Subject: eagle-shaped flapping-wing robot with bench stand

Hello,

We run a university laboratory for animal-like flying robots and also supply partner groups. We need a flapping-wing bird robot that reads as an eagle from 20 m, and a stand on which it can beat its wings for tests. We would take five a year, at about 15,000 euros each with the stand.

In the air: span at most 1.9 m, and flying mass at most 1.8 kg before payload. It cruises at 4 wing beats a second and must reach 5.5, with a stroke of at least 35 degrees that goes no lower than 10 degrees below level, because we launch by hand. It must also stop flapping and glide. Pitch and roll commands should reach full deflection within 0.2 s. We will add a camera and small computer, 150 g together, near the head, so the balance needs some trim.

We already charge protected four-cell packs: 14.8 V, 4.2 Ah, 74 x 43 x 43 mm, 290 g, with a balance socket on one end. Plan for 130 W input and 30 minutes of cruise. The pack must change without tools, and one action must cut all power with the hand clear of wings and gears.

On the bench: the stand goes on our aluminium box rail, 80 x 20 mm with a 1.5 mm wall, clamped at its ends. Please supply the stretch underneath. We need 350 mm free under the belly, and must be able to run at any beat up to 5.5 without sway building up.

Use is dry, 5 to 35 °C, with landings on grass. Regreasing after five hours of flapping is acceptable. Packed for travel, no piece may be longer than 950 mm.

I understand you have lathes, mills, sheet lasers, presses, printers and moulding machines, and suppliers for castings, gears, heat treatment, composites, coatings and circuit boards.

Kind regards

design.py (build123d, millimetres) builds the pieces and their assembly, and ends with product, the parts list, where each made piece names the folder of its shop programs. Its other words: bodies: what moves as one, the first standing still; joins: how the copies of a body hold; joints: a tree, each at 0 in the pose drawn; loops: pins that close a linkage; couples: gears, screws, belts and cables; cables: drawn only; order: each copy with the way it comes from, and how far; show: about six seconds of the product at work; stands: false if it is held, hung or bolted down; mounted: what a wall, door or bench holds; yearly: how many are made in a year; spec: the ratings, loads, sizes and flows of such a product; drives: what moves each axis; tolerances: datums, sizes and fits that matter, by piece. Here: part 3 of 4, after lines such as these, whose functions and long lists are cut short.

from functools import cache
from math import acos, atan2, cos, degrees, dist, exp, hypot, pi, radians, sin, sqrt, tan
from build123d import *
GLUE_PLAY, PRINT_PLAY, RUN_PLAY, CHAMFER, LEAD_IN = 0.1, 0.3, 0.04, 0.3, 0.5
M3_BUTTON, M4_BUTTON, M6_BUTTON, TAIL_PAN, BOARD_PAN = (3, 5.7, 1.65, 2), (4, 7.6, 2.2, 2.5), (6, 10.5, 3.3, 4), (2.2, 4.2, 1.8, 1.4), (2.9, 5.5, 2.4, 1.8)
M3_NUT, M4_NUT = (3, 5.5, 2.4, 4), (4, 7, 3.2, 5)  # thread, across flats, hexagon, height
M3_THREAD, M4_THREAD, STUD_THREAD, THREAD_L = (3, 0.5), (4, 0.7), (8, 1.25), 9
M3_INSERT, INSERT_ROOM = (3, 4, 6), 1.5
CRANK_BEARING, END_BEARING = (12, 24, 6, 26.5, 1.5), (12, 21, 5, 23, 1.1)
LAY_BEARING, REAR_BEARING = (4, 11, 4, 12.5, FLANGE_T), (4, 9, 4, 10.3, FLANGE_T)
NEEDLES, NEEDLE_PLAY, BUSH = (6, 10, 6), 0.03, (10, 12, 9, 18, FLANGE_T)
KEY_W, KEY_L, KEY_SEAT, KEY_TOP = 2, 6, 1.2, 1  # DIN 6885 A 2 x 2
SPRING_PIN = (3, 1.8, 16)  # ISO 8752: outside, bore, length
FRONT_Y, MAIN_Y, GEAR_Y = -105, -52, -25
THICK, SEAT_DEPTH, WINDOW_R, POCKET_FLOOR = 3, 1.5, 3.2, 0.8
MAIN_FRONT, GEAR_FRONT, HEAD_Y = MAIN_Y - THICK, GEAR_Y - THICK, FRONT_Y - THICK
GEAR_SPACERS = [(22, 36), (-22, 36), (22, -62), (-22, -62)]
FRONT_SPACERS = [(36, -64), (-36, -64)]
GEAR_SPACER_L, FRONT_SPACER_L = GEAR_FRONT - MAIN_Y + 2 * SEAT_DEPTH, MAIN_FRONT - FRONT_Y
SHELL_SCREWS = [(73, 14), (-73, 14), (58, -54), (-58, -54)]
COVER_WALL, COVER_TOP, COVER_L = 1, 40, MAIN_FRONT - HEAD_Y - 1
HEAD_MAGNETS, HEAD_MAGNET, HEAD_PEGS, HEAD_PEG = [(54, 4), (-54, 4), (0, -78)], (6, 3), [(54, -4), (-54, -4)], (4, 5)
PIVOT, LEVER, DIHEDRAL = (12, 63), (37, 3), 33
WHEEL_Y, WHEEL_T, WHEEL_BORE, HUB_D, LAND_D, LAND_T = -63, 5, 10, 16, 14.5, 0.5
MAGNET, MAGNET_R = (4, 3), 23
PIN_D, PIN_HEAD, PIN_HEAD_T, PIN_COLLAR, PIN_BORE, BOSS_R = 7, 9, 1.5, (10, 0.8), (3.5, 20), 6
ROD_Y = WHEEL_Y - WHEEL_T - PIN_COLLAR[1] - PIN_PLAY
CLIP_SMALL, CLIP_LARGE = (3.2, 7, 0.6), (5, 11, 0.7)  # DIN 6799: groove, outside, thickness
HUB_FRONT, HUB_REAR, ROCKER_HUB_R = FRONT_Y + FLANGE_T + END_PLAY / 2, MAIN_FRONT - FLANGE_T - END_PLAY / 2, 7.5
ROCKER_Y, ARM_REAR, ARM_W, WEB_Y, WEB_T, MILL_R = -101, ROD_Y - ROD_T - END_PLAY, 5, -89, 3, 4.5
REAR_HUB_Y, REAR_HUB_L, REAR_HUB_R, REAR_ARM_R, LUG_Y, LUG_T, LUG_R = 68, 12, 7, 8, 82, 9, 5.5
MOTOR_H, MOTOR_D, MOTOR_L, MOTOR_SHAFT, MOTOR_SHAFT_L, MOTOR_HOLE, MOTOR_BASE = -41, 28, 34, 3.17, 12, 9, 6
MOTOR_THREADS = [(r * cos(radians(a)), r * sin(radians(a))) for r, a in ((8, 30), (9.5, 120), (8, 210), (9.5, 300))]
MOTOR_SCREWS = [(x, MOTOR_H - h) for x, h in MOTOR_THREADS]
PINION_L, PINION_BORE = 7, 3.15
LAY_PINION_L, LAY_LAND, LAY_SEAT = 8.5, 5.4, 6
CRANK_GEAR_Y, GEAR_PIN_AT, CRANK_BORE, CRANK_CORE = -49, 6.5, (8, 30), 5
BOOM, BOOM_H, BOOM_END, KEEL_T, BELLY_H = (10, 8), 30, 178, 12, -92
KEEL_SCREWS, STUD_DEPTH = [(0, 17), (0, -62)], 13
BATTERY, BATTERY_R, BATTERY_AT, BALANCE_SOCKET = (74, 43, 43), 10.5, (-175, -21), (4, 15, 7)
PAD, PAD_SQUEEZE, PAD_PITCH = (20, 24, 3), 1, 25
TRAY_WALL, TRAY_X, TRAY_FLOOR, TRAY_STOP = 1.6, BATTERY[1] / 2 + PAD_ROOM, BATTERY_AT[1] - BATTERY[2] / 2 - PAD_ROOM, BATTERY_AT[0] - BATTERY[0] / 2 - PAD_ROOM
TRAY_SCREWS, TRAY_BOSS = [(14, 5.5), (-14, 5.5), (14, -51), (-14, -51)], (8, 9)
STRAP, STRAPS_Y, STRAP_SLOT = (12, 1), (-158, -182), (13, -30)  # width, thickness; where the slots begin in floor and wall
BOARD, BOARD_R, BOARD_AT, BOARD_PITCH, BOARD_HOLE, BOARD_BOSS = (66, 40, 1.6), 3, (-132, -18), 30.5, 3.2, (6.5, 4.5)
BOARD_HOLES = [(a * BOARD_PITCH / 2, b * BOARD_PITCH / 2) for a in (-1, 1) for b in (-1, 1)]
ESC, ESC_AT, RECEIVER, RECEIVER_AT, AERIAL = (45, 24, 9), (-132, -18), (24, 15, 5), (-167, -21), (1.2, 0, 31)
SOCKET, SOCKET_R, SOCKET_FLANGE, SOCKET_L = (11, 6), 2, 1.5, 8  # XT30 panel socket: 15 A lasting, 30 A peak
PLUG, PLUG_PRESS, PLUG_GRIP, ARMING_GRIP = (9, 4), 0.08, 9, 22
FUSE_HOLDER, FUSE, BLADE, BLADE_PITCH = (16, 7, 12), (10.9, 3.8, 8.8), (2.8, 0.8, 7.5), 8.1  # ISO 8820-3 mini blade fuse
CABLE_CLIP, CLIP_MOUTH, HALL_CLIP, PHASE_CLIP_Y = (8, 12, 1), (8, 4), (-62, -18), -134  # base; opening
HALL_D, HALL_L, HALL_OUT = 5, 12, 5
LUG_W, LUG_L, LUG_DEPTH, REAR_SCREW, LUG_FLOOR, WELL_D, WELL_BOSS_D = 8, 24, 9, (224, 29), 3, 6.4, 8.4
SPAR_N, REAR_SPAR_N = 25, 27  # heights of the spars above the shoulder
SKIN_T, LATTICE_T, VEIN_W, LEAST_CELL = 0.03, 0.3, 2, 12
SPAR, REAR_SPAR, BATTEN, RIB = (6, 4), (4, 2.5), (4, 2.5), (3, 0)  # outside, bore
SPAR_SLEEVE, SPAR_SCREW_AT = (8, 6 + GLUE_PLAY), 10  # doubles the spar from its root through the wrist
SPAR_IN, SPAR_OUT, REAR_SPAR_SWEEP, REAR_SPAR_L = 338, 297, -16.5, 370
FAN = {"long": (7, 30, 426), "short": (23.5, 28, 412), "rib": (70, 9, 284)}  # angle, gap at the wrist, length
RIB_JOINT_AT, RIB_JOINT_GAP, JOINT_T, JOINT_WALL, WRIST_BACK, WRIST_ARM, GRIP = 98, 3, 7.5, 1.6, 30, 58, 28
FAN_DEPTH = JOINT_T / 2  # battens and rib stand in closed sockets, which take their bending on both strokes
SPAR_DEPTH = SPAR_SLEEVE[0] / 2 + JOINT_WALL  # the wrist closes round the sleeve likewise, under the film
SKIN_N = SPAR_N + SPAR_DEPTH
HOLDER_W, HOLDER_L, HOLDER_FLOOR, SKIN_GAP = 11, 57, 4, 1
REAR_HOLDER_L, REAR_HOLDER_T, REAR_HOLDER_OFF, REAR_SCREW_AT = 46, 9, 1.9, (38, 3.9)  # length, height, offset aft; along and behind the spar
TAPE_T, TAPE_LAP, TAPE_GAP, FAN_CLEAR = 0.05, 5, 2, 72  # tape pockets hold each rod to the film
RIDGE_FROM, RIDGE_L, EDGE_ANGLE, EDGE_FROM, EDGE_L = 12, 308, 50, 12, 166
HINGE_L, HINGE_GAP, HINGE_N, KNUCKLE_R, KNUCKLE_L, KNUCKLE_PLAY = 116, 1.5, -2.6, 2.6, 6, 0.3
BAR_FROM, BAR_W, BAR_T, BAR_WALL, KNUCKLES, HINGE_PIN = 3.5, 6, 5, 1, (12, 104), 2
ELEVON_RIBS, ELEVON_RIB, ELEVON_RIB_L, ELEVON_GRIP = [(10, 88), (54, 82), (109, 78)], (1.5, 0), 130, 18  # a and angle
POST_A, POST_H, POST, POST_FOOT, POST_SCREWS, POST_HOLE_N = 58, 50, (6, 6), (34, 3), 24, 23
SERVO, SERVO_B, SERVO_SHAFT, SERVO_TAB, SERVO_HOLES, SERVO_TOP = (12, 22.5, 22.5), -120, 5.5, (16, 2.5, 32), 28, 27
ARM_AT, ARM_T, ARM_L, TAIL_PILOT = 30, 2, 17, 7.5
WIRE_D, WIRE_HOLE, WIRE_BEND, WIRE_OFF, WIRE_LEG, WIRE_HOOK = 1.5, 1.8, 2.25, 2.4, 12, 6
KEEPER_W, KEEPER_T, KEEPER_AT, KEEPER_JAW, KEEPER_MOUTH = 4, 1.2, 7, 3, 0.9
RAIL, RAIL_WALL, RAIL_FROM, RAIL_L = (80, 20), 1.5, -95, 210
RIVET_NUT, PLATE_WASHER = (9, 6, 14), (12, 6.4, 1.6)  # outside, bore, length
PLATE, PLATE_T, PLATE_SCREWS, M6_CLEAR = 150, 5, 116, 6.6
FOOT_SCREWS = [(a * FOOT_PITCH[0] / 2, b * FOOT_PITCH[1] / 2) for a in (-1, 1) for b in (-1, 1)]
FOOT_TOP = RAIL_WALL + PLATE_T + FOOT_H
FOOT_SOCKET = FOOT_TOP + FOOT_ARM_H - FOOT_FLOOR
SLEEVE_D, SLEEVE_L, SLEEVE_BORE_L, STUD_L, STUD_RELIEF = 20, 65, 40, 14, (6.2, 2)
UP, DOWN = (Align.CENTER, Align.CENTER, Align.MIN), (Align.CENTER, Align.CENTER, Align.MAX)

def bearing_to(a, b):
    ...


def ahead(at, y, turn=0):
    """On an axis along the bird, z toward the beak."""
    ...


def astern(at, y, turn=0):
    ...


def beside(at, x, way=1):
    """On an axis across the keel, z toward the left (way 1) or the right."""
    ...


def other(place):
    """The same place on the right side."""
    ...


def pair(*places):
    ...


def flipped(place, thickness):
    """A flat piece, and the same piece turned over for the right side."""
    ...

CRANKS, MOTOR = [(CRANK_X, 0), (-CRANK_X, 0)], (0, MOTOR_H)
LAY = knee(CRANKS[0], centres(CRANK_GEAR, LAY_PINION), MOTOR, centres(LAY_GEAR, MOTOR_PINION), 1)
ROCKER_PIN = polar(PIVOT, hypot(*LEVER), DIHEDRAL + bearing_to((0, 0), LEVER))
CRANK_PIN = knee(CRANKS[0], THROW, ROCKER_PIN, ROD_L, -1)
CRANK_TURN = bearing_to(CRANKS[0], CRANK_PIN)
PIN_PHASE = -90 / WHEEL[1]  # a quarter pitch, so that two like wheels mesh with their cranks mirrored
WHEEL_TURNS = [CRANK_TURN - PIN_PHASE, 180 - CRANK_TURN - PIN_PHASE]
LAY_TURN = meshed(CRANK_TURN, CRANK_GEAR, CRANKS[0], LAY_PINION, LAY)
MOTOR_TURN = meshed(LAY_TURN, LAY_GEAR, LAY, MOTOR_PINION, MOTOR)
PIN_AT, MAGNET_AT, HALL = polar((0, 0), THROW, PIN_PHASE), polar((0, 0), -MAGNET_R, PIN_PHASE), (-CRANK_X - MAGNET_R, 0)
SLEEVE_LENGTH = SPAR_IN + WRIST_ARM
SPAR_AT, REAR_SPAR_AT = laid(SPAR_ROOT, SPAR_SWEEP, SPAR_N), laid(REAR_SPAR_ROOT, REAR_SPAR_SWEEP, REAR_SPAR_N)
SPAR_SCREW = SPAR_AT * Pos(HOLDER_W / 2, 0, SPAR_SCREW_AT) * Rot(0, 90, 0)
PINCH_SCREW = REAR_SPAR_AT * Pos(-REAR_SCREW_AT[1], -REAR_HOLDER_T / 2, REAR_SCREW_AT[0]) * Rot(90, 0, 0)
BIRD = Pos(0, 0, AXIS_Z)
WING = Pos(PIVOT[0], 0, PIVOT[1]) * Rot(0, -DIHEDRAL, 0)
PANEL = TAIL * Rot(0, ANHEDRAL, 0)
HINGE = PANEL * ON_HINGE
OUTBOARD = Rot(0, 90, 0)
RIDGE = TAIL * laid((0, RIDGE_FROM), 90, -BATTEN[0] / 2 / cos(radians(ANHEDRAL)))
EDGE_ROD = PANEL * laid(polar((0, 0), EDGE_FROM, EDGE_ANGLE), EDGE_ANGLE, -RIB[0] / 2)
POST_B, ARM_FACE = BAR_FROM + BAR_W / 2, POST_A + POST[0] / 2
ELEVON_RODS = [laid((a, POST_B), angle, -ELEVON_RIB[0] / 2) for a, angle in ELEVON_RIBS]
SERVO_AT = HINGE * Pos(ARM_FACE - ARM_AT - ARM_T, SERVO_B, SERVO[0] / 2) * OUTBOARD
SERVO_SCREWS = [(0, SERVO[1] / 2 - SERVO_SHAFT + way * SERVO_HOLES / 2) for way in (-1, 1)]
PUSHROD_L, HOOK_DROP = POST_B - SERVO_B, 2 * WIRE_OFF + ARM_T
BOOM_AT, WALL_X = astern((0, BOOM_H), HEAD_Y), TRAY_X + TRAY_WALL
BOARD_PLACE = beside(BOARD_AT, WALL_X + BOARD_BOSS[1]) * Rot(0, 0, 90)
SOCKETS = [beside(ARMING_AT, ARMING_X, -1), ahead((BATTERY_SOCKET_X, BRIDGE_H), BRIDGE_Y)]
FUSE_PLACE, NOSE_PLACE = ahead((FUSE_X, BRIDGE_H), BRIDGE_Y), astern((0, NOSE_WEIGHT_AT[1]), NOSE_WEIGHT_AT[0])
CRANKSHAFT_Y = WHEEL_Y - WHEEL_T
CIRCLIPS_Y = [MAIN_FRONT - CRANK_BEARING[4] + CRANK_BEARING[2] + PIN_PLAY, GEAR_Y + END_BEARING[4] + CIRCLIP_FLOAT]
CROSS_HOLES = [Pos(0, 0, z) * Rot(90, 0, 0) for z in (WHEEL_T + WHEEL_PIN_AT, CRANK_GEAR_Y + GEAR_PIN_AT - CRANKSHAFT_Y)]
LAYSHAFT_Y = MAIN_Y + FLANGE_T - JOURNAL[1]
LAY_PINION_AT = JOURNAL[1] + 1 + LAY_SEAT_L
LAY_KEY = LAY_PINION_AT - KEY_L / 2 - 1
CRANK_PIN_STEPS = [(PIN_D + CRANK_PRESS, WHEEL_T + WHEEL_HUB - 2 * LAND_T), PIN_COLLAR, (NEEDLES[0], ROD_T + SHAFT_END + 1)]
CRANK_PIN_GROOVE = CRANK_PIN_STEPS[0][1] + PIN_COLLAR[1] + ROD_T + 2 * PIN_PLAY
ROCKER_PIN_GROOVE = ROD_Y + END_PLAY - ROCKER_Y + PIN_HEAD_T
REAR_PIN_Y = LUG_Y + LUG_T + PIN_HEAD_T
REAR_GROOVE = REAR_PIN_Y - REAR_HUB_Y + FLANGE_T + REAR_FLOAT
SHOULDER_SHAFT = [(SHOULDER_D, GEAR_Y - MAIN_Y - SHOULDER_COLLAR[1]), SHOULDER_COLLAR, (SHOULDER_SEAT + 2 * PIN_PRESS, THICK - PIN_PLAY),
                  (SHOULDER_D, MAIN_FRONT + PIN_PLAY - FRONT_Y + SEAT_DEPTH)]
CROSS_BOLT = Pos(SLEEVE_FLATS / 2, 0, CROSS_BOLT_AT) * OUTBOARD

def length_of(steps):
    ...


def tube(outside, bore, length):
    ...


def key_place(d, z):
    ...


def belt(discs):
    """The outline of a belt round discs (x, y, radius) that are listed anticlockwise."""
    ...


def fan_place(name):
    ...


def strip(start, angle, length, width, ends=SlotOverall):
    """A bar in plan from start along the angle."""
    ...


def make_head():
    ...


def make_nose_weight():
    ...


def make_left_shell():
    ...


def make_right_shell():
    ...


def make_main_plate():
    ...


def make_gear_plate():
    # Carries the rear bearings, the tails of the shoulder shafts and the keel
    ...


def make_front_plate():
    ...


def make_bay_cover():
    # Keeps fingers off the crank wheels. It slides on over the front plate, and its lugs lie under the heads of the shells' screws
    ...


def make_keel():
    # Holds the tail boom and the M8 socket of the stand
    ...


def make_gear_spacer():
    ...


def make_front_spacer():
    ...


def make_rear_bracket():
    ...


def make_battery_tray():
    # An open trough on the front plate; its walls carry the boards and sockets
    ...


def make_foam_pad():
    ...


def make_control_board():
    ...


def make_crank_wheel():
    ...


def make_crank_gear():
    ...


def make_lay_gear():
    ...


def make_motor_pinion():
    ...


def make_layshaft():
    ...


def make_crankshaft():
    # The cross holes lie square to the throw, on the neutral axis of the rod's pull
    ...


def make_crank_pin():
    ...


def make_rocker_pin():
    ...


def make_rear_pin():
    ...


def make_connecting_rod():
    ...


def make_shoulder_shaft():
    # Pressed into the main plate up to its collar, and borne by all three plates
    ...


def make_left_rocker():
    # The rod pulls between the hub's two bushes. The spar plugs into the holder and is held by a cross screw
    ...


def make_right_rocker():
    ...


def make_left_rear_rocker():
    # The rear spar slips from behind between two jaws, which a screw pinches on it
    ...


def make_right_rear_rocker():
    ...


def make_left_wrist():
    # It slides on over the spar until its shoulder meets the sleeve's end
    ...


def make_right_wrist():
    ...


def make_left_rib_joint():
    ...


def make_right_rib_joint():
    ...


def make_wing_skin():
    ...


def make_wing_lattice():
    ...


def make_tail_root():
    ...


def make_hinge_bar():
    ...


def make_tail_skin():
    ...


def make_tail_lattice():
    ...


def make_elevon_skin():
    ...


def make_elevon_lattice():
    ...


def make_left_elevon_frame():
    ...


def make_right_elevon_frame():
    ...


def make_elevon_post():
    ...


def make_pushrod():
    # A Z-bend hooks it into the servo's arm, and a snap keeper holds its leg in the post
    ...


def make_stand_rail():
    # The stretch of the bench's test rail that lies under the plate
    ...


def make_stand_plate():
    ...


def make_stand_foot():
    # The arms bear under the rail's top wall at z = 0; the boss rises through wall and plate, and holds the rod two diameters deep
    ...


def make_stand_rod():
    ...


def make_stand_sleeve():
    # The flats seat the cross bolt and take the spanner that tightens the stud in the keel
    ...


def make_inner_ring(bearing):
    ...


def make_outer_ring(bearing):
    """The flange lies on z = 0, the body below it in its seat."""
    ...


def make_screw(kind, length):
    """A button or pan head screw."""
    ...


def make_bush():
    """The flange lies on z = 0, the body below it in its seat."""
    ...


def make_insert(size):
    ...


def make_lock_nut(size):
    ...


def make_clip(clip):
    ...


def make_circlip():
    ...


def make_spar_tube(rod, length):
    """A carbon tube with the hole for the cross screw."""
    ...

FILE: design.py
def make_tape(d, depth, length):
    """A strip of tape that wraps a rod, whose axis lies depth under the film, and is stuck to the film on both sides."""
    with BuildPart() as tape:
        with BuildSketch():
            for grown, mode in ((TAPE_T, Mode.ADD), (0, Mode.SUBTRACT)):
                Circle(d / 2 + grown, mode=mode)
                Rectangle(d + 2 * grown, depth, align=(Align.CENTER, Align.MAX), mode=mode)
            with Locations(*[(way * (d + TAPE_LAP) / 2, -depth) for way in (1, -1)]):
                Rectangle(TAPE_LAP, TAPE_T, align=(Align.CENTER, Align.MIN))
            with Locations((0, -depth)):
                Rectangle(2 * d, d, align=(Align.CENTER, Align.MAX), mode=Mode.SUBTRACT)
        extrude(amount=length)
    return tape.part


def make_keeper():
    """Slips over the pushrod's leg behind the post, and snaps on its shank."""
    floor = -WIRE_OFF - POST[0] - PRINT_PLAY
    with BuildPart() as keeper:
        extrude(Plane.XY.offset(floor) * strip((0, KEEPER_W / 2), -90, KEEPER_W / 2 + KEEPER_AT + KEEPER_JAW, KEEPER_W, Rectangle), -KEEPER_T)
        Hole(WIRE_HOLE / 2, 2 * WIRE_LEG)
        with BuildSketch(Plane.XZ.offset(KEEPER_AT)):
            with Locations((0, floor)):
                Rectangle(KEEPER_W, WIRE_D - floor, align=(Align.CENTER, Align.MIN))
            Circle(WIRE_D / 2, mode=Mode.SUBTRACT)
            Rectangle(KEEPER_MOUTH, POST[0] + WIRE_D, mode=Mode.SUBTRACT)
        extrude(amount=KEEPER_JAW)
    return keeper.part


def make_strap():
    """A hook-and-loop strap round the pack and the tray's floor."""
    x, low, high = BATTERY[1] / 2 - BATTERY_R, BATTERY_AT[1] - BATTERY[2] / 2 + BATTERY_R, BATTERY_AT[1] + BATTERY[2] / 2 - BATTERY_R
    left = [(STRAP_SLOT[0], TRAY_FLOOR, TRAY_WALL), (x, low, BATTERY_R), (x, high, BATTERY_R)]
    with BuildPart() as strap:
        with BuildSketch():
            for grown, mode in ((STRAP[1], Mode.ADD), (0, Mode.SUBTRACT)):
                add(belt([*[(a, h, r + grown) for a, h, r in left], *[(-a, h, r + grown) for a, h, r in left[::-1]]]), mode=mode)
        extrude(amount=STRAP[0] / 2, both=True)
    return strap.part


def make_battery():
    """Four cells in shrink wrap, with the balance socket at the rear end."""
    with BuildPart() as pack:
        with BuildSketch():
            RectangleRounded(*BATTERY[1:], BATTERY_R)
        extrude(amount=BATTERY[0] / 2, both=True)
        chamfer(pack.edges().filter_by(Plane.XY), 1)
        with Locations((0, 0, -BATTERY[0] / 2)):
            Box(*BALANCE_SOCKET[1:], BALANCE_SOCKET[0], align=DOWN)
    return pack.part


def make_key():
    with BuildPart() as key:
        with BuildSketch():
            SlotOverall(KEY_L, KEY_W)
        extrude(amount=KEY_W)
    return key.part


def make_motor_stator():
    with BuildPart() as stator:
        Cylinder(MOTOR_D / 2 - 0.5, MOTOR_BASE + 0.5, align=DOWN)
        Cylinder(11, MOTOR_L - 5, align=DOWN)
        Hole(MOTOR_SHAFT / 2 + 0.03)
        with Locations(*MOTOR_THREADS):
            Hole(1.5, MOTOR_BASE)
    return stator.part


def make_motor_rotor():
    with BuildPart() as rotor:
        add(Pos(0, 0, -MOTOR_L) * tube(MOTOR_D, 22.6, MOTOR_L - MOTOR_BASE - 1.5))
        add(Pos(0, 0, -MOTOR_L) * tube(MOTOR_D, 0, 4.8))
        chamfer(rotor.edges().sort_by(Axis.Z)[0], 2.5)
        add(Pos(0, 0, -MOTOR_L) * tube(MOTOR_SHAFT, 0, MOTOR_L + MOTOR_SHAFT_L))
    return rotor.part


def make_servo_case():
    with BuildPart() as case:
        with Locations((0, SERVO[1] / 2 - SERVO_SHAFT)):
            Box(*SERVO, align=UP)
            with Locations((0, 0, SERVO_TAB[0])):
                Box(SERVO[0], SERVO_TAB[2], SERVO_TAB[1], align=UP)
        Cylinder(SERVO_SHAFT, SERVO_TOP, align=UP)
        with Locations((0, 6)):
            Cylinder(2.8, SERVO_TOP, align=UP)
        with Locations((0, 0, SERVO_TOP)):
            Hole(2.45, 6)
        with Locations(*SERVO_SCREWS):
            Hole(1.15)
    return case.part


def make_servo_arm():
    with BuildPart() as arm:
        add(Pos(0, 0, SERVO_TOP - 5.9) * tube(4.8, 0, 8))
        add(Pos(0, 0, SERVO_TOP + 0.1) * tube(7, 0, ARM_AT - SERVO_TOP))
        extrude(Plane.XY.offset(ARM_AT) * belt([(0, 0, 3.5), (-ARM_L, 0, 2.2)]), ARM_T)
        with Locations((-ARM_L, 0, ARM_AT)):
            Hole((WIRE_D + 0.05) / 2)
    return arm.part


def make_pack(size, radius):
    """A wrapped unit: the speed controller or the receiver."""
    with BuildPart() as pack:
        Box(*size, align=UP)
        fillet(pack.edges(), radius)
    return pack.part


def make_receiver():
    with BuildPart() as receiver:
        add(make_pack(RECEIVER, 1))
        add(Pos(RECEIVER[0] / 2, 0, RECEIVER[2] / 2) * OUTBOARD * tube(*AERIAL))
    return receiver.part


def make_power_socket():
    with BuildPart() as socket:
        with BuildSketch():
            RectangleRounded(SOCKET[0] + 4, SOCKET[1] + 2, SOCKET_R)
        extrude(amount=SOCKET_FLANGE)
        with BuildSketch():
            RectangleRounded(SOCKET[0] - GLUE_PLAY, SOCKET[1] - GLUE_PLAY, SOCKET_R)
        extrude(amount=-SOCKET_L)
        with BuildSketch(Plane.XY.offset(SOCKET_FLANGE)):
            SlotOverall(*PLUG)
        extrude(amount=-6, mode=Mode.SUBTRACT)
    return socket.part

def make_power_plug(grip):
    with BuildPart() as plug:
        with BuildSketch():
            RectangleRounded(*SOCKET, SOCKET_R)
        extrude(amount=grip)
        with BuildSketch():
            SlotOverall(*[size + PLUG_PRESS for size in PLUG])
        extrude(amount=-6)
    return plug.part


def make_fuse_holder():
    with BuildPart() as holder:
        with BuildSketch():
            RectangleRounded(FUSE_HOLDER[0] + 3, FUSE_HOLDER[1] + 2, SOCKET_R)
        extrude(amount=SOCKET_FLANGE)
        with BuildSketch():
            RectangleRounded(FUSE_HOLDER[0] - GLUE_PLAY, FUSE_HOLDER[1] - GLUE_PLAY, SOCKET_R)
        extrude(amount=SOCKET_FLANGE - FUSE_HOLDER[2])
        with Locations((0, 0, SOCKET_FLANGE)), GridLocations(BLADE_PITCH, 0, 2, 1):
            Box(BLADE[0] - PLUG_PRESS, BLADE[1] - PLUG_PRESS, BLADE[2] + 0.5, align=DOWN, mode=Mode.SUBTRACT)
    return holder.part


def make_fuse():
    with BuildPart() as fuse:
        Box(*FUSE, align=UP)
        with GridLocations(BLADE_PITCH, 0, 2, 1):
            Box(*BLADE, align=DOWN)
    return fuse.part


def make_cable_clip():
    with BuildPart() as clip:
        Box(*CABLE_CLIP, align=UP)
        with BuildSketch(Plane.YZ):
            with Locations((0, CABLE_CLIP[2] + CLIP_MOUTH[1] / 2)):
                RectangleRounded(CLIP_MOUTH[0] + 2, CLIP_MOUTH[1] + 1.8, 1.5)
                RectangleRounded(*CLIP_MOUTH, 0.6, mode=Mode.SUBTRACT)
        extrude(amount=CABLE_CLIP[0] / 4, both=True)
    return clip.part


# ---------------------------------------------------------------- places
BEARINGS = {
    "Crank": (CRANK_BEARING, [ahead(at, MAIN_FRONT) for at in CRANKS]),
    "End": (END_BEARING, [astern(at, GEAR_Y) for at in CRANKS]),
    "Layshaft": (LAY_BEARING, [astern(LAY, MAIN_Y), ahead(LAY, GEAR_FRONT)]),
    "Rear": (REAR_BEARING, pair(ahead(PIVOT, REAR_HUB_Y), astern(PIVOT, REAR_HUB_Y + REAR_HUB_L)))}
WHEELS = [ahead(at, WHEEL_Y, turn) for at, turn in zip(CRANKS, WHEEL_TURNS)]
SHAFTS = [astern(at, CRANKSHAFT_Y, turn + PIN_PHASE) for at, turn in zip(CRANKS, WHEEL_TURNS)]
SPRING_PINS = [place * Pos(0, 0, -SPRING_PIN[2] / 2) for place in (SHAFTS[0] * CROSS_HOLES[0], SHAFTS[1] * CROSS_HOLES[0], SHAFTS[0] * CROSS_HOLES[1])]
LAYSHAFT_AT = astern(LAY, LAYSHAFT_Y, LAY_TURN)
KEY_AT = LAYSHAFT_AT * key_place(LAY_SEAT, LAY_KEY)
CRANK_PIN_AT, ROCKER_PIN_AT = ahead(CRANK_PIN, CRANKSHAFT_Y + CRANK_PIN_STEPS[0][1]), astern(ROCKER_PIN, ROCKER_Y - PIN_HEAD_T)
REAR_PIN_AT = ahead(PIVOT, REAR_PIN_Y)
ROD_CLIPS = pair(CRANK_PIN_AT * Pos(0, 0, CRANK_PIN_GROOVE) * Rot(0, 0, 90), ROCKER_PIN_AT * Pos(0, 0, ROCKER_PIN_GROOVE) * Rot(0, 0, 90))
ROD_AT = ahead(CRANK_PIN, ROD_Y, bearing_to(CRANK_PIN, ROCKER_PIN))
FRAME_SCREWS = [*[ahead(at, MAIN_FRONT) for at in GEAR_SPACERS], *[astern(at, MAIN_Y) for at in MOTOR_SCREWS + FRONT_SPACERS], *[astern(at, GEAR_Y) for at in GEAR_SPACERS],
                *[astern(at, FRONT_Y) for at in TRAY_SCREWS], *[ahead(at, HEAD_Y) for at in FRONT_SPACERS]]
INSERTS = [*[astern(at, HEAD_Y) for at in TRAY_SCREWS], *[ahead(at, MAIN_Y) for at in SHELL_SCREWS], beside(REAR_SCREW, 0, -1)]
WING_SCREWS = pair(WING * SPAR_SCREW, WING * PINCH_SCREW)
WING_NUTS = [screw * Pos(0, 0, -grip) * Rot(180, 0, 0) * Rot(0, 0, 30) for screw, grip in zip(WING_SCREWS, 2 * (HOLDER_W, REAR_HOLDER_T))]
# Each tape: the place of its rod, the rod's diameter and depth under the film, and from and to along it
TAPES = {
    "Sleeve": (SPAR_AT, SPAR_SLEEVE[0], SPAR_DEPTH, HOLDER_L, SPAR_IN - WRIST_BACK),
    "Spar": (SPAR_AT, SPAR[0], SPAR_DEPTH, SPAR_IN + FAN_CLEAR, SPAR_IN + SPAR_OUT),
    "Rear": (REAR_SPAR_AT, REAR_SPAR[0], SKIN_N - REAR_SPAR_N, REAR_HOLDER_L + TAPE_GAP, REAR_SPAR_L - GRIP),
    "Long": (fan_place("long"), BATTEN[0], FAN_DEPTH, FAN_CLEAR - FAN["long"][1], FAN["long"][2]),
    "Short": (fan_place("short"), BATTEN[0], FAN_DEPTH, FAN_CLEAR - FAN["short"][1], FAN["short"][2]),
    "Rib": (fan_place("rib"), RIB[0], FAN_DEPTH, RIB_JOINT_AT + GRIP / 2 - FAN["rib"][1], FAN["rib"][2])}
SMALL_SCREWS = pair(*[SERVO_AT * Pos(*at, SERVO_TAB[0] + SERVO_TAB[1]) for at in SERVO_SCREWS],
                    *[HINGE * Pos(POST_A + way * POST_SCREWS / 2, POST_B, POST_FOOT[1]) for way in (-1, 1)])
PUSHROD_AT = SERVO_AT * Pos(-ARM_L, 0, ARM_AT + ARM_T + WIRE_OFF)
PADS = [*[Pos(0, TRAY_STOP + PAD[2] + (k + 0.5) * PAD_PITCH, TRAY_FLOOR) for k in range(4)], astern((0, BATTERY_AT[1] - PAD[0] / 2), TRAY_STOP, 90),
        beside(RECEIVER_AT, WALL_X), beside(ESC_AT, -WALL_X, -1)]
CABLE_CLIPS = [astern(HALL_CLIP, MAIN_FRONT + POCKET_FLOOR, 90), Pos(0, PHASE_CLIP_Y, TRAY_FLOOR - TRAY_WALL) * Rot(180, 0, 90)]
SLEEVE_AT = Pos(0, 0, BELLY_H - SLEEVE_L)
BENCH = BIRD.inverse()
ON_RAIL = BENCH * Pos(0, 0, RAIL[1])
FOOT_AT = ON_RAIL * Pos(0, 0, -RAIL_WALL)


def at(place, part):
    return BIRD * place * part


def copies(places, part):
    return [at(place, part) for place in places]


def outer_rings(name):
    return copies(BEARINGS[name][1], make_outer_ring(BEARINGS[name][0]))


def inner_rings(name):
    bearing, places = BEARINGS[name]
    return copies([place * Pos(0, 0, bearing[4] - bearing[2]) for place in places], make_inner_ring(bearing))


def tapes(name):
    place, d, depth, start, end = TAPES[name]
    return copies(pair(WING * place * Pos(0, 0, start + TAPE_GAP)), make_tape(d, depth, end - start - 2 * TAPE_GAP))


if __name__ == "__main__":
    assembly = Compound(children=[
        at(ahead((0, 0), MAIN_Y), make_main_plate()),  # Main plate-1
        at(ahead((0, 0), GEAR_Y), make_gear_plate()),  # Gear plate-1
        at(ahead((0, 0), FRONT_Y), make_front_plate()),  # Front plate-1
        at(ahead((0, 0), MAIN_FRONT), make_bay_cover()),  # Bay cover-1
        at(Pos(), make_keel()),  # Keel-1
        at(BOOM_AT, tube(*BOOM, BOOM_END - HEAD_Y)),  # Tail boom-1
        *copies([astern(spot, MAIN_Y - SEAT_DEPTH) for spot in GEAR_SPACERS], make_gear_spacer()),  # Gear spacer
        *copies([ahead(spot, MAIN_FRONT) for spot in FRONT_SPACERS], make_front_spacer()),  # Front spacer
        at(Pos(), make_rear_bracket()),  # Rear bracket-1
        at(Pos(), make_head()),  # Head-1
        at(NOSE_PLACE, make_nose_weight()),  # Nose weight-1
        at(Pos(), make_left_shell()),  # Left shell-1
        at(Pos(), make_right_shell()),  # Right shell-1
        at(astern(MOTOR, MAIN_FRONT), make_motor_stator()),  # Motor stator-1
        at(astern(MOTOR, MAIN_FRONT), make_motor_rotor()),  # Motor rotor-1
        at(astern(MOTOR, MAIN_FRONT + MOTOR_SHAFT_L - PINION_L, MOTOR_TURN), make_motor_pinion()),  # Motor pinion-1
        at(LAYSHAFT_AT, make_layshaft()),  # Layshaft-1
        at(ahead(LAY, LAYSHAFT_Y + LAY_PINION_AT, LAY_TURN), make_lay_gear()),  # Lay gear-1
        at(KEY_AT, make_key()),  # Key-1
        at(astern(CRANKS[0], CRANK_GEAR_Y, CRANK_TURN), make_crank_gear()),  # Crank gear-1
        *copies(SHAFTS, make_crankshaft()),  # Crankshaft
        *copies(WHEELS, make_crank_wheel()),  # Crank wheel
        *copies(SPRING_PINS, tube(*SPRING_PIN)),  # Spring pin
        *copies(pair(*[astern(CRANKS[0], y, 90) for y in CIRCLIPS_Y]), make_circlip()),  # Circlip
        *copies(pair(CRANK_PIN_AT), make_crank_pin()),  # Crank pin
        *copies(pair(ROCKER_PIN_AT), make_rocker_pin()),  # Rocker pin
        *copies(ROD_CLIPS, make_clip(CLIP_LARGE)),  # Rod clip
        *copies([ROD_AT, other(ROD_AT) * Rot(0, 0, 180)], make_connecting_rod()),  # Connecting rod
        *copies(pair(ahead(CRANK_PIN, ROD_Y), ahead(ROCKER_PIN, ROD_Y)), tube(NEEDLES[1], NEEDLES[0] + NEEDLE_PLAY, NEEDLES[2])),  # Rod bearing
        *copies(pair(ahead(PIVOT, GEAR_Y)), make_shoulder_shaft()),  # Shoulder shaft
        *copies(pair(ahead(PIVOT, HUB_FRONT), astern(PIVOT, HUB_REAR)), make_bush()),  # Shoulder bush
        *copies(pair(REAR_PIN_AT), make_rear_pin()),  # Rear pin
        *copies(pair(REAR_PIN_AT * Pos(0, 0, REAR_GROOVE) * Rot(0, 0, -90)), make_clip(CLIP_SMALL)),  # Rear clip
        *outer_rings("Crank"),  # Crank bearing outer
        *inner_rings("Crank"),  # Crank bearing inner
        *outer_rings("End"),  # End bearing outer
        *inner_rings("End"),  # End bearing inner
        *outer_rings("Layshaft"),  # Layshaft bearing outer
        *inner_rings("Layshaft"),  # Layshaft bearing inner
        *outer_rings("Rear"),  # Rear bearing outer
        *inner_rings("Rear"),  # Rear bearing inner
        at(WING, make_left_rocker()),  # Left rocker-1
        at(other(WING), make_right_rocker()),  # Right rocker-1
        at(WING, make_left_rear_rocker()),  # Left rear rocker-1
        at(other(WING), make_right_rear_rocker()),  # Right rear rocker-1
        at(WING, make_left_wrist()),  # Left wrist-1
        at(other(WING), make_right_wrist()),  # Right wrist-1
        at(WING, make_left_rib_joint()),  # Left rib joint-1
        at(other(WING), make_right_rib_joint()),  # Right rib joint-1
        *copies(pair(WING * SPAR_AT), make_spar_tube(SPAR, SPAR_IN + SPAR_OUT)),  # Main spar
        *copies(pair(WING * SPAR_AT), make_spar_tube(SPAR_SLEEVE, SLEEVE_LENGTH)),  # Spar sleeve
        *copies(pair(WING * REAR_SPAR_AT), tube(*REAR_SPAR, REAR_SPAR_L)),  # Rear spar
        *copies(pair(WING * fan_place("long")), tube(*BATTEN, FAN["long"][2])),  # Long batten
        *copies(pair(WING * fan_place("short")), tube(*BATTEN, FAN["short"][2])),  # Short batten
        *copies(pair(WING * fan_place("rib")), tube(*RIB, FAN["rib"][2])),  # Wing rib
        *copies(flipped(WING * Pos(0, 0, SKIN_N), SKIN_T), make_wing_skin()),  # Wing skin
        *copies(flipped(WING * Pos(0, 0, SKIN_N + SKIN_T), LATTICE_T), make_wing_lattice()),  # Wing lattice
        *tapes("Sleeve"),  # Sleeve tape
        *tapes("Spar"),  # Spar tape
        *tapes("Rear"),  # Rear tape
        *tapes("Long"),  # Long tape
        *tapes("Short"),  # Short tape
        *tapes("Rib"),  # Rib tape
        *copies(WING_SCREWS, make_screw(M3_BUTTON, 16)),  # Wing screw
        *copies(WING_NUTS, make_lock_nut(M3_NUT)),  # Lock nut
        at(Pos(), make_tail_root()),  # Tail root-1
        at(Pos(), make_hinge_bar()),  # Hinge bar-1
        at(RIDGE, tube(*BATTEN, RIDGE_L)),  # Ridge rod-1
        *copies(pair(EDGE_ROD), tube(*RIB, EDGE_L)),  # Edge rod
        *copies(flipped(PANEL, SKIN_T), make_tail_skin()),  # Tail skin
        *copies(flipped(PANEL * Pos(0, 0, SKIN_T), LATTICE_T), make_tail_lattice()),  # Tail lattice
        at(HINGE, make_left_elevon_frame()),  # Left elevon frame-1
        at(other(HINGE), make_right_elevon_frame()),  # Right elevon frame-1
        *copies(pair(*[HINGE * place for place in ELEVON_RODS]), tube(*ELEVON_RIB, ELEVON_RIB_L)),  # Elevon rib
        *copies(flipped(HINGE, SKIN_T), make_elevon_skin()),  # Elevon skin
        *copies(flipped(HINGE * Pos(0, 0, SKIN_T), LATTICE_T), make_elevon_lattice()),  # Elevon lattice
        *copies(pair(HINGE * Pos(POST_A, POST_B)), make_elevon_post()),  # Elevon post
        *copies(pair(HINGE * Pos(KNUCKLES[0], 0, HINGE_N) * OUTBOARD), tube(HINGE_PIN, 0, KNUCKLES[1] + KNUCKLE_L - KNUCKLES[0])),  # Hinge pin
        *copies(pair(SERVO_AT), make_servo_case()),  # Servo case
        *copies([SERVO_AT, other(SERVO_AT) * Rot(0, 0, 180)], make_servo_arm()),  # Servo arm
        *copies(pair(PUSHROD_AT), make_pushrod()),  # Pushrod
        *copies(pair(PUSHROD_AT * Pos(0, PUSHROD_L)), make_keeper()),  # Keeper
        at(Pos(), make_battery_tray()),  # Battery tray-1
        at(ahead((0, BATTERY_AT[1]), BATTERY_AT[0]), make_battery()),  # Battery-1
        *copies([ahead((0, 0), y) for y in STRAPS_Y], make_strap()),  # Battery strap
        *copies(PADS, make_foam_pad()),  # Foam pad
        at(PADS[5] * Pos(0, 0, PAD[2]) * Rot(0, 0, 90), make_receiver()),  # Receiver-1
        at(PADS[6] * Pos(0, 0, PAD[2]) * Rot(0, 0, 90), make_pack(ESC, 2)),  # Speed controller-1
        at(BOARD_PLACE, make_control_board()),  # Control board-1
        *copies([BOARD_PLACE * Pos(*hole, BOARD[2]) for hole in BOARD_HOLES], make_screw(BOARD_PAN, 6.5)),  # Board screw
        *copies(SOCKETS, make_power_socket()),  # Power socket
        at(SOCKETS[0] * Pos(0, 0, SOCKET_FLANGE), make_power_plug(ARMING_GRIP)),  # Arming plug-1
        at(SOCKETS[1] * Pos(0, 0, SOCKET_FLANGE), make_power_plug(PLUG_GRIP)),  # Battery plug-1
        at(FUSE_PLACE, make_fuse_holder()),  # Fuse holder-1
        at(FUSE_PLACE * Pos(0, 0, SOCKET_FLANGE), make_fuse()),  # Fuse-1
        *copies(CABLE_CLIPS, make_cable_clip()),  # Cable clip
        at(astern(HALL, MAIN_FRONT - HALL_OUT), tube(HALL_D, 0, HALL_L)),  # Hall sensor-1
        at(WHEELS[1] * Pos(*MAGNET_AT), tube(MAGNET[0], 0, MAGNET[1])),  # Magnet-1
        *copies([ahead(spot, y) for y in (FRONT_Y, HEAD_Y) for spot in HEAD_MAGNETS], tube(HEAD_MAGNET[0], 0, HEAD_MAGNET[1])),  # Head magnet
        *copies(FRAME_SCREWS, make_screw(M3_BUTTON, 8)),  # Frame screw
        *copies(pair(ahead(PIVOT, HEAD_Y)), make_screw(M4_BUTTON, 8)),  # Pivot screw
        *copies([ahead(screw, GEAR_FRONT) for screw in KEEL_SCREWS], make_screw(M4_BUTTON, 12)),  # Keel screw
        *copies([ahead(screw, MAIN_FRONT - COVER_WALL) for screw in SHELL_SCREWS[:2]], make_screw(M3_BUTTON, 8)),  # Rim screw
        *copies([*[ahead(screw, MAIN_FRONT - COVER_WALL) for screw in SHELL_SCREWS[2:]], beside(REAR_SCREW, -LUG_FLOOR, -1)], make_screw(M3_BUTTON, 8)),  # Shell screw
        *copies(INSERTS, make_insert(M3_INSERT)),  # Insert
        *copies(SMALL_SCREWS, make_screw(TAIL_PAN, 9.5)),  # Tail screw
        at(SLEEVE_AT, make_stand_sleeve()),  # Stand sleeve-1
        at(SLEEVE_AT * CROSS_BOLT, make_screw(M4_BUTTON, 25)),  # Stand bolt-1
        at(SLEEVE_AT * other(CROSS_BOLT), make_lock_nut(M4_NUT)),  # Stand nut-1
        at(FOOT_AT * Pos(0, 0, FOOT_TOP - FOOT_SOCKET), make_stand_rod()),  # Stand rod-1
        at(FOOT_AT, make_stand_foot()),  # Stand foot-1
        at(ON_RAIL, make_stand_plate()),  # Stand plate-1
        at(BENCH, make_stand_rail()),  # Stand rail-1
        *copies([ON_RAIL * Pos(screw) for screw in FOOT_SCREWS], make_screw(M4_BUTTON, 8)),  # Foot screw
        *copies(pair(ON_RAIL * Pos(PLATE_SCREWS / 2, 0, -RIVET_NUT[2])), tube(*RIVET_NUT)),  # Rivet nut
        *copies(pair(ON_RAIL * Pos(PLATE_SCREWS / 2, 0, PLATE_T)), tube(*PLATE_WASHER)),  # Plate washer
        *copies(pair(ON_RAIL * Pos(PLATE_SCREWS / 2, 0, PLATE_T + PLATE_WASHER[2])), make_screw(M6_BUTTON, 16)),  # Plate screw
    ])


# ---------------------------------------------------------------- product
def spot(place):
    return [round(v, 4) for v in (BIRD * place).position]


def way(place, direction=(0, 0, 1)):
    return [round(v, 6) for v in (place * Pos(direction)).position - place.position]


def named(piece, *numbers):
    return [f"{piece}-{n}" for n in numbers]


def upto(piece, count):
    return named(piece, *range(1, count + 1))


def rings(name, *numbers):
    return named(f"{name} bearing outer", *numbers) + named(f"{name} bearing inner", *numbers)


def made(name, material, finish, **more):
    return {name: {"folder": name.lower().replace(" ", "_"), "material": material, "finish": finish, **more}}


def bought(name, text, grams, finish, material, **more):
    return {name: {"bought": text, "grams": grams, "finish": finish, "material": material, **more}}


def carbon(name, rod, length, kind="{}"):
    text = f"carbon fibre tube {rod[0]} x {rod[1]:g} x {length}" if rod[1] else f"carbon fibre rod {rod[0]:g} x {length}"
    return bought(name, kind.format(text), round(pi / 4 * (rod[0] ** 2 - rod[1] ** 2) * length * 0.00155, 1), "black plastic", "carbon fibre")


def tape(name):
    _, d, depth, start, end = TAPES[name]
    width, length = round(2 * (TAPE_LAP + depth) + pi * d / 2), end - start - 2 * TAPE_GAP
    return bought(f"{name} tape", f"clear self-adhesive polyester tape {width} x {length:g}", round(width * length * TAPE_T * 0.0012, 2), FILM, "PET")


def ball_bearing(name, number, grams):
    bore, outside, width, *_ = BEARINGS[name][0]
    text = f"flanged ball bearing F{number}ZZ {bore} x {outside} x {width}"
    return bought(f"{name} bearing outer", text, 0.8 * grams, "steel", "bearing steel 100Cr6") | bought(f"{name} bearing inner", text, 0.2 * grams, "steel", "bearing steel 100Cr6")


def thread(d, pitch, start, end, male=False):
    return {"male": male, "d": d, "pitch": pitch, "from": list(start), "to": list(end)}


def both_ends(length):
    return [thread(*M3_THREAD, (0, 0, 0), (0, 0, THREAD_L)), thread(*M3_THREAD, (0, 0, length), (0, 0, length - THREAD_L))]


def hinge(name, on, moves, place, axis, **more):
    return {"name": name, "type": "hinge", "on": on, "moves": moves, "at": spot(place), "axis": axis, **more}


def put(names, direction=None, travel=30):
    return {"put": [names] if isinstance(names, str) else names, **({"from": list(direction), "travel": travel} if direction else {})}


def group(name, steps, direction, travel=60):
    return [{"group": name, "steps": steps}, put(f"@{name}", direction, travel)]


def cable(d, finish, *points):
    """A lead through points of the frame, which it passes smoothly."""
    ways = [(Vector(points[min(k + 1, len(points) - 1)]) - Vector(points[max(k - 1, 0)])).normalized() for k in range(len(points))]
    return {"d": d, "finish": finish, "through": [["frame", spot(Pos(p)), [round(v, 3) for v in w]] for p, w in zip(points, ways)]}


FORE, AFT, LEFT, RIGHT, ABOVE, BELOW = (0, -1, 0), (0, 1, 0), (1, 0, 0), (-1, 0, 0), (0, 0, 1), (0, 0, -1)
BLACK, WHITE, GREY, FILM = "black plastic", "#e9e7df plastic", "#b4b7ad paint", "frosted white clear"
DURAL, ALLOY, CASE_STEEL, ANODISED = "aluminium 7075-T6", "alloy steel 42CrMo4", "case-hardening steel 16MnCr5", "black anodised"
MOTOR_NAME, SERVO_NAME = "brushless outrunner motor 2216, 1400 rpm/V, 14.8 V 400 W", "metal-geared micro servo of the 9 g size with potentiometer, 5 V 0.18 N m"
SPAR_KIND = "roll-wrapped {}, ends chamfered, cross-drilled"
INSERT_HOSTS = {"Battery tray": (1, 2, 3, 4), "Left shell": (5, 7, 9), "Right shell": (6, 8)}
SIDES = [(1, "left", "Left", lambda place: place), (2, "right", "Right", other)]

pieces = {
    **made("Head", "PA12", GREY), **made("Left shell", "PA12", GREY, inside=BLACK), **made("Right shell", "PA12", GREY, inside=BLACK), **made("Bay cover", "PA12", GREY),
    **{k: v for name in ("Main plate", "Gear plate", "Front plate", "Left rocker", "Right rocker", "Connecting rod") for k, v in made(name, DURAL, ANODISED).items()},
    **made("Keel", DURAL, ANODISED, threads=[thread(*STUD_THREAD, (0, 0, BELLY_H), (0, 0, BELLY_H + STUD_DEPTH)),
                                             *[thread(*M4_THREAD, (x, GEAR_Y, h), (x, GEAR_Y + THREAD_L + 1, h)) for x, h in KEEL_SCREWS]]),
    **{k: v for name in ("Rear bracket", "Battery tray", "Left rear rocker", "Right rear rocker", "Tail root", "Elevon post") for k, v in made(name, "PA12", BLACK).items()},
    **{k: v for name in ("Left wrist", "Right wrist", "Left rib joint", "Right rib joint", "Hinge bar", "Left elevon frame", "Right elevon frame")
       for k, v in made(name, "PA12", WHITE).items()},
    **{k: v for name in ("Wing skin", "Tail skin", "Elevon skin") for k, v in made(name, "PET", FILM).items()},
    **{k: v for name in ("Wing lattice", "Tail lattice", "Elevon lattice") for k, v in made(name, "ABS", BLACK).items()},
    **{k: v for name in ("Motor pinion", "Layshaft", "Lay gear", "Crankshaft", "Rear pin") for k, v in made(name, ALLOY, "steel").items()},
    **{k: v for name in ("Crank gear", "Crank pin", "Rocker pin") for k, v in made(name, CASE_STEEL, "steel").items()},
    **made("Shoulder shaft", ALLOY, "steel", threads=[thread(*M4_THREAD, (0, 0, length_of(SHOULDER_SHAFT)), (0, 0, length_of(SHOULDER_SHAFT) - THREAD_L))]),
    **made("Gear spacer", "aluminium 6061-T6", ANODISED, threads=both_ends(GEAR_SPACER_L)),
    **made("Front spacer", "aluminium 6061-T6", ANODISED, threads=both_ends(FRONT_SPACER_L)),
    **made("Crank wheel", DURAL, "aluminium"), **made("Pushrod", "stainless steel 304", "stainless steel"),
    **made("Nose weight", "brass C360", "brass"), **made("Foam pad", "foam", "dark grey foam"), **made("Control board", "FR4", "green plastic"),
    **made("Stand plate", "phenolic laminate", "#6b4a3a plastic"),
    **made("Stand foot", "aluminium 6061-T6", "aluminium", threads=[thread(*M4_THREAD, (*p, 0), (*p, -THREAD_L)) for p in FOOT_SCREWS]),
    **made("Stand rod", "stainless steel 304", "stainless steel"), **made("Stand rail", "aluminium 6063-T6", "aluminium"),
    **made("Stand sleeve", DURAL, "aluminium", threads=[thread(*STUD_THREAD, (0, 0, SLEEVE_L + STUD_L), (0, 0, SLEEVE_L + STUD_RELIEF[1]), True)]),
    **bought("Motor stator", MOTOR_NAME, 39, ANODISED, "aluminium", threads=[thread(*M3_THREAD, (*p, 0), (*p, -MOTOR_BASE)) for p in MOTOR_THREADS]),
    **bought("Motor rotor", MOTOR_NAME, 29, "blackened steel", "steel"),

    **bought("Servo case", SERVO_NAME, 11.5, "#2b4fa3 plastic", "PC"), **bought("Servo arm", SERVO_NAME, 1.5, "white plastic", "PA6"),
    **bought("Battery", "protected lithium-ion battery 4S of 21700 cells, 14.8 V 4.2 Ah 30 A, with thermistor and balance socket", 290, "#2f3a4a plastic", "lithium-ion"),
    **bought("Battery strap", "hook-and-loop strap 12 x 200", 1.5, "black fabric", "fabric", flexible=True),
    **bought("Speed controller", "brushless speed controller 30 A 14.8 V with current limit, heat and low-voltage cut-off and 5 V 3 A supply", 24, "#b02a22 plastic", "FR4"),
    **bought("Receiver", "radio receiver 2.4 GHz 6 channels 5 V", 3, "#30343a plastic", "FR4"),
    **bought("Hall sensor", "Hall switch 5 V in a 5 mm barrel", 1, BLACK, "PA6"),
    **bought("Power socket", "XT30 panel socket 30 A", 1.5, "yellow plastic", "PA6"), **bought("Battery plug", "XT30 plug 30 A", 1, "yellow plastic", "PA6"),
    **bought("Arming plug", "XT30 loop plug 30 A with a long grip, main switch", 2, "yellow plastic", "PA6"),
    **bought("Fuse holder", "panel holder 30 A for a mini blade fuse", 3, BLACK, "PA6"), **bought("Fuse", "mini blade fuse 15 A 32 V", 0.6, "blue plastic", "PA6"),
    **bought("Cable clip", "self-adhesive cable clip 8 x 4", 0.2, "white plastic", "PA6"),
    **bought("Key", "parallel key DIN 6885 A 2 x 2 x 6", 0.2, "steel", "steel C45"),
    **bought("Spring pin", "spring pin ISO 8752 3 x 16", 0.55, "blackened steel", "spring steel"),
    **bought("Circlip", "circlip DIN 471 12 x 1", 0.5, "blackened steel", "spring steel", flexible=True),
    **bought("Keeper", "snap keeper clip for a 1.5 mm pushrod", 0.2, "white plastic", "PA6", flexible=True),
    **bought("Rivet nut", "flush blind rivet nut M6", 3, "zinc steel", "steel", threads=[thread(RIVET_NUT[1], 1, (0, 0, RIVET_NUT[2]), (0, 0, 0))]),
    **ball_bearing("Crank", 6901, 12), **ball_bearing("End", 6801, 7), **ball_bearing("Layshaft", 694, 2), **ball_bearing("Rear", 684, 1.1),
    **bought("Rod bearing", "drawn cup needle bearing HK0606 6 x 10 x 6", 1.5, "steel", "bearing steel 100Cr6"),
    **bought("Shoulder bush", "flanged PTFE-lined plain bearing bush ISO 3547 10 x 12 x 9", 3.2, "bronze", "steel"),
    **{k: v for name in TAPES for k, v in tape(name).items()},
    **carbon("Main spar", SPAR, SPAR_IN + SPAR_OUT, SPAR_KIND), **carbon("Spar sleeve", SPAR_SLEEVE, SLEEVE_LENGTH, SPAR_KIND), **carbon("Tail boom", BOOM, BOOM_END - HEAD_Y),
    **carbon("Rear spar", REAR_SPAR, REAR_SPAR_L), **carbon("Long batten", BATTEN, FAN["long"][2]),
    **carbon("Short batten", BATTEN, FAN["short"][2]), **carbon("Wing rib", RIB, FAN["rib"][2]), **carbon("Ridge rod", BATTEN, RIDGE_L),
    **carbon("Edge rod", RIB, EDGE_L), **carbon("Elevon rib", ELEVON_RIB, ELEVON_RIB_L), **carbon("Hinge pin", (HINGE_PIN, 0), KNUCKLES[1] + KNUCKLE_L - KNUCKLES[0]),
    **{name: {"bought": text} for name, text in {
        "Insert": "INSERT M3x6", "Rod clip": "DIN6799 5", "Rear clip": "DIN6799 3.2", "Magnet": "MAGNET 4x3", "Head magnet": "MAGNET 6x3",
        "Keel screw": "ISO7380 M4x12", "Board screw": "TAPPING 2.9x6.5", "Foot screw": "ISO7380 M4x8"}.items()},
    **{name: {"bought": text, "finish": "zinc steel"} for name, text in {
        "Pivot screw": "ISO7380 M4x8", "Rim screw": "ISO7380 M3x8", "Stand bolt": "ISO7380 M4x25", "Stand nut": "ISO10511 M4", "Plate screw": "ISO7380 M6x16",
        "Plate washer": "ISO7089 M6"}.items()},
    **{name: {"bought": text, "finish": "blackened steel"} for name, text in {
        "Frame screw": "ISO7380 M3x8", "Shell screw": "ISO7380 M3x8", "Wing screw": "ISO7380 M3x16", "Lock nut": "ISO10511 M3", "Tail screw": "TAPPING 2.2x9.5"}.items()}}

bodies = {
    "frame": [],
    "rotor": ["Motor rotor-1", "Motor pinion-1"],
    "layshaft": ["Layshaft-1", "Lay gear-1", "Key-1", *upto("Layshaft bearing inner", 2)]}
joints = [hinge("motor", "frame", "rotor", ahead(MOTOR, MAIN_FRONT), AFT), hinge("layshaft", "frame", "layshaft", ahead(LAY, MAIN_Y), AFT)]
# Glue is epoxy on carbon, nylon and metal, and contact adhesive on the films; tapes, pads and cable clips are self-adhesive
joins = [
    ["Motor pinion-1", "Motor rotor-1", "press"], ["Lay gear-1", "Layshaft-1", "press"], ["Magnet-1", "Crank wheel-2", "glue"], ["Nose weight-1", "Head-1", "glue"],
    ["Spring pin-3", "Crank gear-1", "press"], ["Spring pin-3", "Crankshaft-1", "press"],
    ["Layshaft bearing outer-1", "Main plate-1", "press"], ["Layshaft bearing outer-2", "Gear plate-1", "press"],
    *[[name, "Main plate-1", "glue"] for name in ("Hall sensor-1", "Cable clip-1")],
    *[["Tail boom-1", name, "glue"] for name in ("Keel-1", "Rear bracket-1", "Tail root-1")],
    *[join for plate, head in zip(upto("Head magnet", 3), named("Head magnet", 4, 5, 6))
      for join in ([plate, "Front plate-1", "glue"], [head, "Head-1", "glue"], [head, plate, "magnet"])],
    # Plugs and fuse are held by their sprung contacts and pull out by hand
    ["Arming plug-1", "Power socket-1", "press"], ["Battery plug-1", "Power socket-2", "press"], ["Fuse-1", "Fuse holder-1", "press"],
    # The knurled inserts are melted in with a hot tip
    *[[f"Insert-{k}", f"{host}-1", "press"] for host, numbers in INSERT_HOSTS.items() for k in numbers],
    *[[name, "Battery tray-1", "glue"] for name in ("Fuse holder-1", "Cable clip-2", *upto("Power socket", 2), *upto("Foam pad", 7))],
    ["Receiver-1", "Foam pad-6", "glue"], ["Speed controller-1", "Foam pad-7", "glue"],
    *[[strap, held, "tie"] for strap in upto("Battery strap", 2) for held in ("Battery-1", "Battery tray-1")],
    # A rivet nut is drawn as sold, without the bulge that setting raises under the wall
    *[[nut, "Stand rail-1", "crimp"] for nut in upto("Rivet nut", 2)],
    ["Stand rod-1", "Stand foot-1", "glue"],
    ["Ridge rod-1", "Tail root-1", "glue"], ["Ridge rod-1", "Hinge bar-1", "glue"]]
loops, rocker_steps, wing_steps, tail_steps, elevon_steps = [], [], [], [], []

for n, side, Side, on in SIDES:
    twos, quills = (2 * n - 1, 2 * n), named("Elevon rib", 3 * n - 2, 3 * n - 1, 3 * n)
    rocker, rear, wrist, joint, frame = (f"{Side} {name}-1" for name in ("rocker", "rear rocker", "wrist", "rib joint", "elevon frame"))
    spar, sleeve, rear_spar, long, short, rib, film = (f"{name}-{n}" for name in ("Main spar", "Spar sleeve", "Rear spar", "Long batten", "Short batten", "Wing rib", "Wing skin"))
    taped = dict(zip([f"{name} tape-{n}" for name in TAPES], (sleeve, spar, rear_spar, long, short, rib)))
    outward, normal, over = way(on(HINGE * OUTBOARD)), way(on(WING)), way(on(PANEL))
    axis = [v * (1 if n == 1 else -1) for v in outward]
    bodies |= {
        f"{side} crank": [f"Crankshaft-{n}", f"Crank wheel-{n}", f"Spring pin-{n}", *named("Circlip", *twos), f"Crank pin-{n}", f"Rod clip-{twos[0]}",
                          f"Crank bearing inner-{n}", f"End bearing inner-{n}", *(["Crank gear-1", "Spring pin-3"] if n == 1 else ["Magnet-1"])],
        f"{side} rod": [f"Connecting rod-{n}", *named("Rod bearing", *twos)],
        f"{side} wing": [rocker, rear, wrist, joint, spar, sleeve, rear_spar, long, short, rib, film, *taped, f"Wing lattice-{n}", f"Rocker pin-{n}", f"Rod clip-{twos[1]}",
                         *[name for piece in ("Shoulder bush", "Rear bearing outer", "Wing screw", "Lock nut") for name in named(piece, *twos)]],
        f"{side} elevon": [frame, *quills, f"Elevon skin-{n}", f"Elevon lattice-{n}", f"Elevon post-{n}", *named("Tail screw", 4 * n - 1, 4 * n)],
        f"{side} servo arm": [f"Servo arm-{n}"],
        f"{side} pushrod": [f"Pushrod-{n}", f"Keeper-{n}"]}
    joints += [
        hinge(f"{side} crank", "frame", f"{side} crank", on(ahead(CRANKS[0], MAIN_Y)), AFT),
        hinge(f"{side} crank pin", f"{side} crank", f"{side} rod", on(ahead(CRANK_PIN, ROD_Y - 2)), AFT),
        # The crank and rod set the shoulder's range, and the controller those of elevon, servo and pushrod
        hinge(f"{side} shoulder", "frame", f"{side} wing", on(ahead(PIVOT, HUB_REAR - 2)), FORE if n == 1 else AFT, range=[-39.5, 1.5]),
        hinge(f"{side} elevon", "frame", f"{side} elevon", on(HINGE * Pos(KNUCKLES[0] + KNUCKLE_L, 0, HINGE_N)), axis, range=[-30, 30]),
        hinge(f"{side} servo", "frame", f"{side} servo arm", on(SERVO_AT * Pos(0, 0, SERVO_TOP)), axis, range=[-45, 53]),
        hinge(f"{side} pushrod", f"{side} servo arm", f"{side} pushrod", on(SERVO_AT * Pos(-ARM_L, 0, ARM_AT + 1)), axis, range=[-50, 44])]
    loops += [{"between": [f"{side} rod", f"{side} wing"], "at": spot(on(ahead(ROCKER_PIN, ROD_Y - 2))), "axis": AFT},
              {"between": [f"{side} pushrod", f"{side} elevon"], "at": spot(on(HINGE * Pos(POST_A, POST_B, POST_HOLE_N))), "axis": axis}]
    joins += [[a, b, "press"] for a, b in (
        (f"Crank bearing outer-{n}", "Main plate-1"), (f"End bearing outer-{n}", "Gear plate-1"), (f"Shoulder shaft-{n}", "Main plate-1"),
        *[(pin, f"Crank wheel-{n}") for pin in (f"Crankshaft-{n}", f"Crank pin-{n}", f"Spring pin-{n}")], (f"Spring pin-{n}", f"Crankshaft-{n}"),
        (f"Rocker pin-{n}", rocker), (f"Rear pin-{n}", "Rear bracket-1"),
        *[(f"{name}-{k}", seat) for name, seat in (("Rod bearing", f"Connecting rod-{n}"), ("Shoulder bush", rocker), ("Rear bearing outer", rear)) for k in twos])]
    joins += [[rear, rear_spar, "clamp"], [f"Keeper-{n}", f"Pushrod-{n}", "snap"]]
    joins += [[a, b, "glue"] for a, b in (
        (spar, sleeve), (rear_spar, joint), (rib, joint), *[(rod, wrist) for rod in (sleeve, long, short, rib)], *taped.items(),
        *[(film, under) for under in (wrist, joint, *taped)], (f"Wing lattice-{n}", film),
        (f"Edge rod-{n}", "Tail root-1"), (f"Edge rod-{n}", "Hinge bar-1"), (f"Hinge pin-{n}", "Hinge bar-1"),
        *[(f"Tail skin-{n}", under) for under in ("Tail root-1", "Hinge bar-1", "Ridge rod-1", f"Edge rod-{n}")], (f"Tail lattice-{n}", f"Tail skin-{n}"),
        *[(quill, on_it) for quill in quills for on_it in (frame, f"Elevon skin-{n}")], (f"Elevon skin-{n}", frame), (f"Elevon lattice-{n}", f"Elevon skin-{n}"))]
    under, along_spar, along = [-v for v in normal], way(on(WING * SPAR_AT)), {name: way(on(WING * fan_place(name))) for name in FAN}
    rocker_steps += [
        *group(f"{side} rod", [put(f"Connecting rod-{n}"), put(named("Rod bearing", *twos), FORE)], FORE, 12), put(f"Rod clip-{twos[0]}", BELOW, 12),
        *group(f"{side} rocker", [put(rocker), put(f"Rocker pin-{n}", FORE, 40), put(f"Shoulder bush-{twos[0]}", FORE), put(f"Shoulder bush-{twos[1]}", AFT)], FORE),
        put(f"Rod clip-{twos[1]}", ABOVE, 12),
        *group(f"{side} rear rocker", [put(rear), put(rings("Rear", twos[0]), FORE), put(rings("Rear", twos[1]), AFT)], FORE, 25), put(f"Rear clip-{n}", ABOVE, 8)]
    wing_steps += [
        *group(f"{side} wing", [put(sleeve), put(spar, along_spar, 400), put(wrist, along_spar, 400),
                                put(long, along["long"], 40), put(short, along["short"], 40), put(rib, along["rib"], 40), put(joint, along["rib"], 220),
                                put(rear_spar, normal), put(film, normal), put(list(taped), under), put(f"Wing lattice-{n}", normal)], along_spar),
        *[put(f"{name}-{k}", way(places[k - 1]), 20) for k in twos for name, places in (("Wing screw", WING_SCREWS), ("Lock nut", WING_NUTS))]]
    tail_steps += [put(f"Tail skin-{n}", over), put(f"Tail lattice-{n}", over), put([f"Servo case-{n}", f"Servo arm-{n}"], over),
                   put(named("Tail screw", 4 * n - 3, 4 * n - 2), outward, 10)]
    elevon_steps += [
        {"group": f"{side} elevon", "steps": [put(frame), put(quills, over), put(f"Elevon skin-{n}", over), put(f"Elevon lattice-{n}", over),
                                              put(f"Elevon post-{n}", over), put(named("Tail screw", 4 * n - 1, 4 * n), over)]},
        {"put": [f"@{side} elevon"], "path": [way(on(HINGE), (0, 4, 0)), way(on(HINGE), (0, 0, 80))]},
        put(f"Hinge pin-{n}", outward, 120), {"put": [f"Pushrod-{n}"], "in_place": "threaded"}, put(f"Keeper-{n}", [-v for v in outward], 8)]


order = [
    put("Main plate-1"), put(rings("Crank", 1), FORE), put(rings("Crank", 2), FORE), put(rings("Layshaft", 1), AFT), put(upto("Shoulder shaft", 2), AFT, 60),
    put(upto("Gear spacer", 4), AFT), put(upto("Frame screw", 4), FORE), put(["Hall sensor-1", "Cable clip-1"], AFT),
    *group("motor", [put(["Motor stator-1", "Motor rotor-1"]), put("Motor pinion-1", AFT)], FORE), put(upto("Front spacer", 2), FORE), put(named("Frame screw", *range(5, 11)), AFT),
    *[step for n in (1, 2) for step in group(f"crank {n}", [
        put(f"Crankshaft-{n}"), put(f"Crank wheel-{n}", FORE), put(f"Spring pin-{n}", way(SPRING_PINS[n - 1]), 20), put(f"Crank pin-{n}", FORE),
        *([put("Magnet-1", AFT)] if n == 2 else [])], FORE)],
    put(named("Circlip", 1, 3), AFT), *group("layshaft", [put("Layshaft-1"), put("Key-1", way(KEY_AT), 10), put("Lay gear-1", FORE)], AFT),
    put("Crank gear-1", AFT), put("Spring pin-3", way(SPRING_PINS[2]), 20),
    *group("gear plate", [put("Gear plate-1"), put(rings("End", 1), AFT), put(rings("End", 2), AFT), put(rings("Layshaft", 2), FORE),
                          put("Keel-1", AFT), put(upto("Keel screw", 2), FORE)], AFT), put(named("Frame screw", 11, 12, 13, 14), AFT),
    put(named("Circlip", 2, 4), AFT), put("Tail boom-1", AFT, 110), *group("rear bracket", [put("Rear bracket-1"), put(upto("Rear pin", 2), AFT)], AFT, 120),
    *rocker_steps,
    *group("front plate", [
        put("Front plate-1"), put(upto("Head magnet", 3), FORE),
        *group("tray", [put("Battery tray-1"), put(upto("Insert", 4), AFT), put(upto("Foam pad", 4), ABOVE, 10), put("Foam pad-5", AFT, 10), put("Cable clip-2", BELOW),
                        put("Foam pad-6", LEFT), put("Receiver-1", LEFT), put(["Foam pad-7", "Power socket-1"], RIGHT), put("Speed controller-1", RIGHT),
                        put(["Power socket-2", "Fuse holder-1"], FORE), put("Control board-1", LEFT), put(upto("Board screw", 4), LEFT)], FORE),
        put(named("Frame screw", 15, 16, 17, 18), AFT)], FORE),
    put(upto("Pivot screw", 2), FORE), put(named("Frame screw", 19, 20), FORE),
    *group("tail", [put("Tail root-1"), put("Ridge rod-1", ABOVE), put("Hinge bar-1", BELOW), put("Edge rod-1", way(PANEL)), put("Edge rod-2", way(other(PANEL))),
                    *tail_steps], AFT),
    *elevon_steps,
    *group("left shell", [put("Left shell-1"), put(named("Insert", 5, 7), FORE), put("Insert-9", RIGHT)], LEFT, 120),
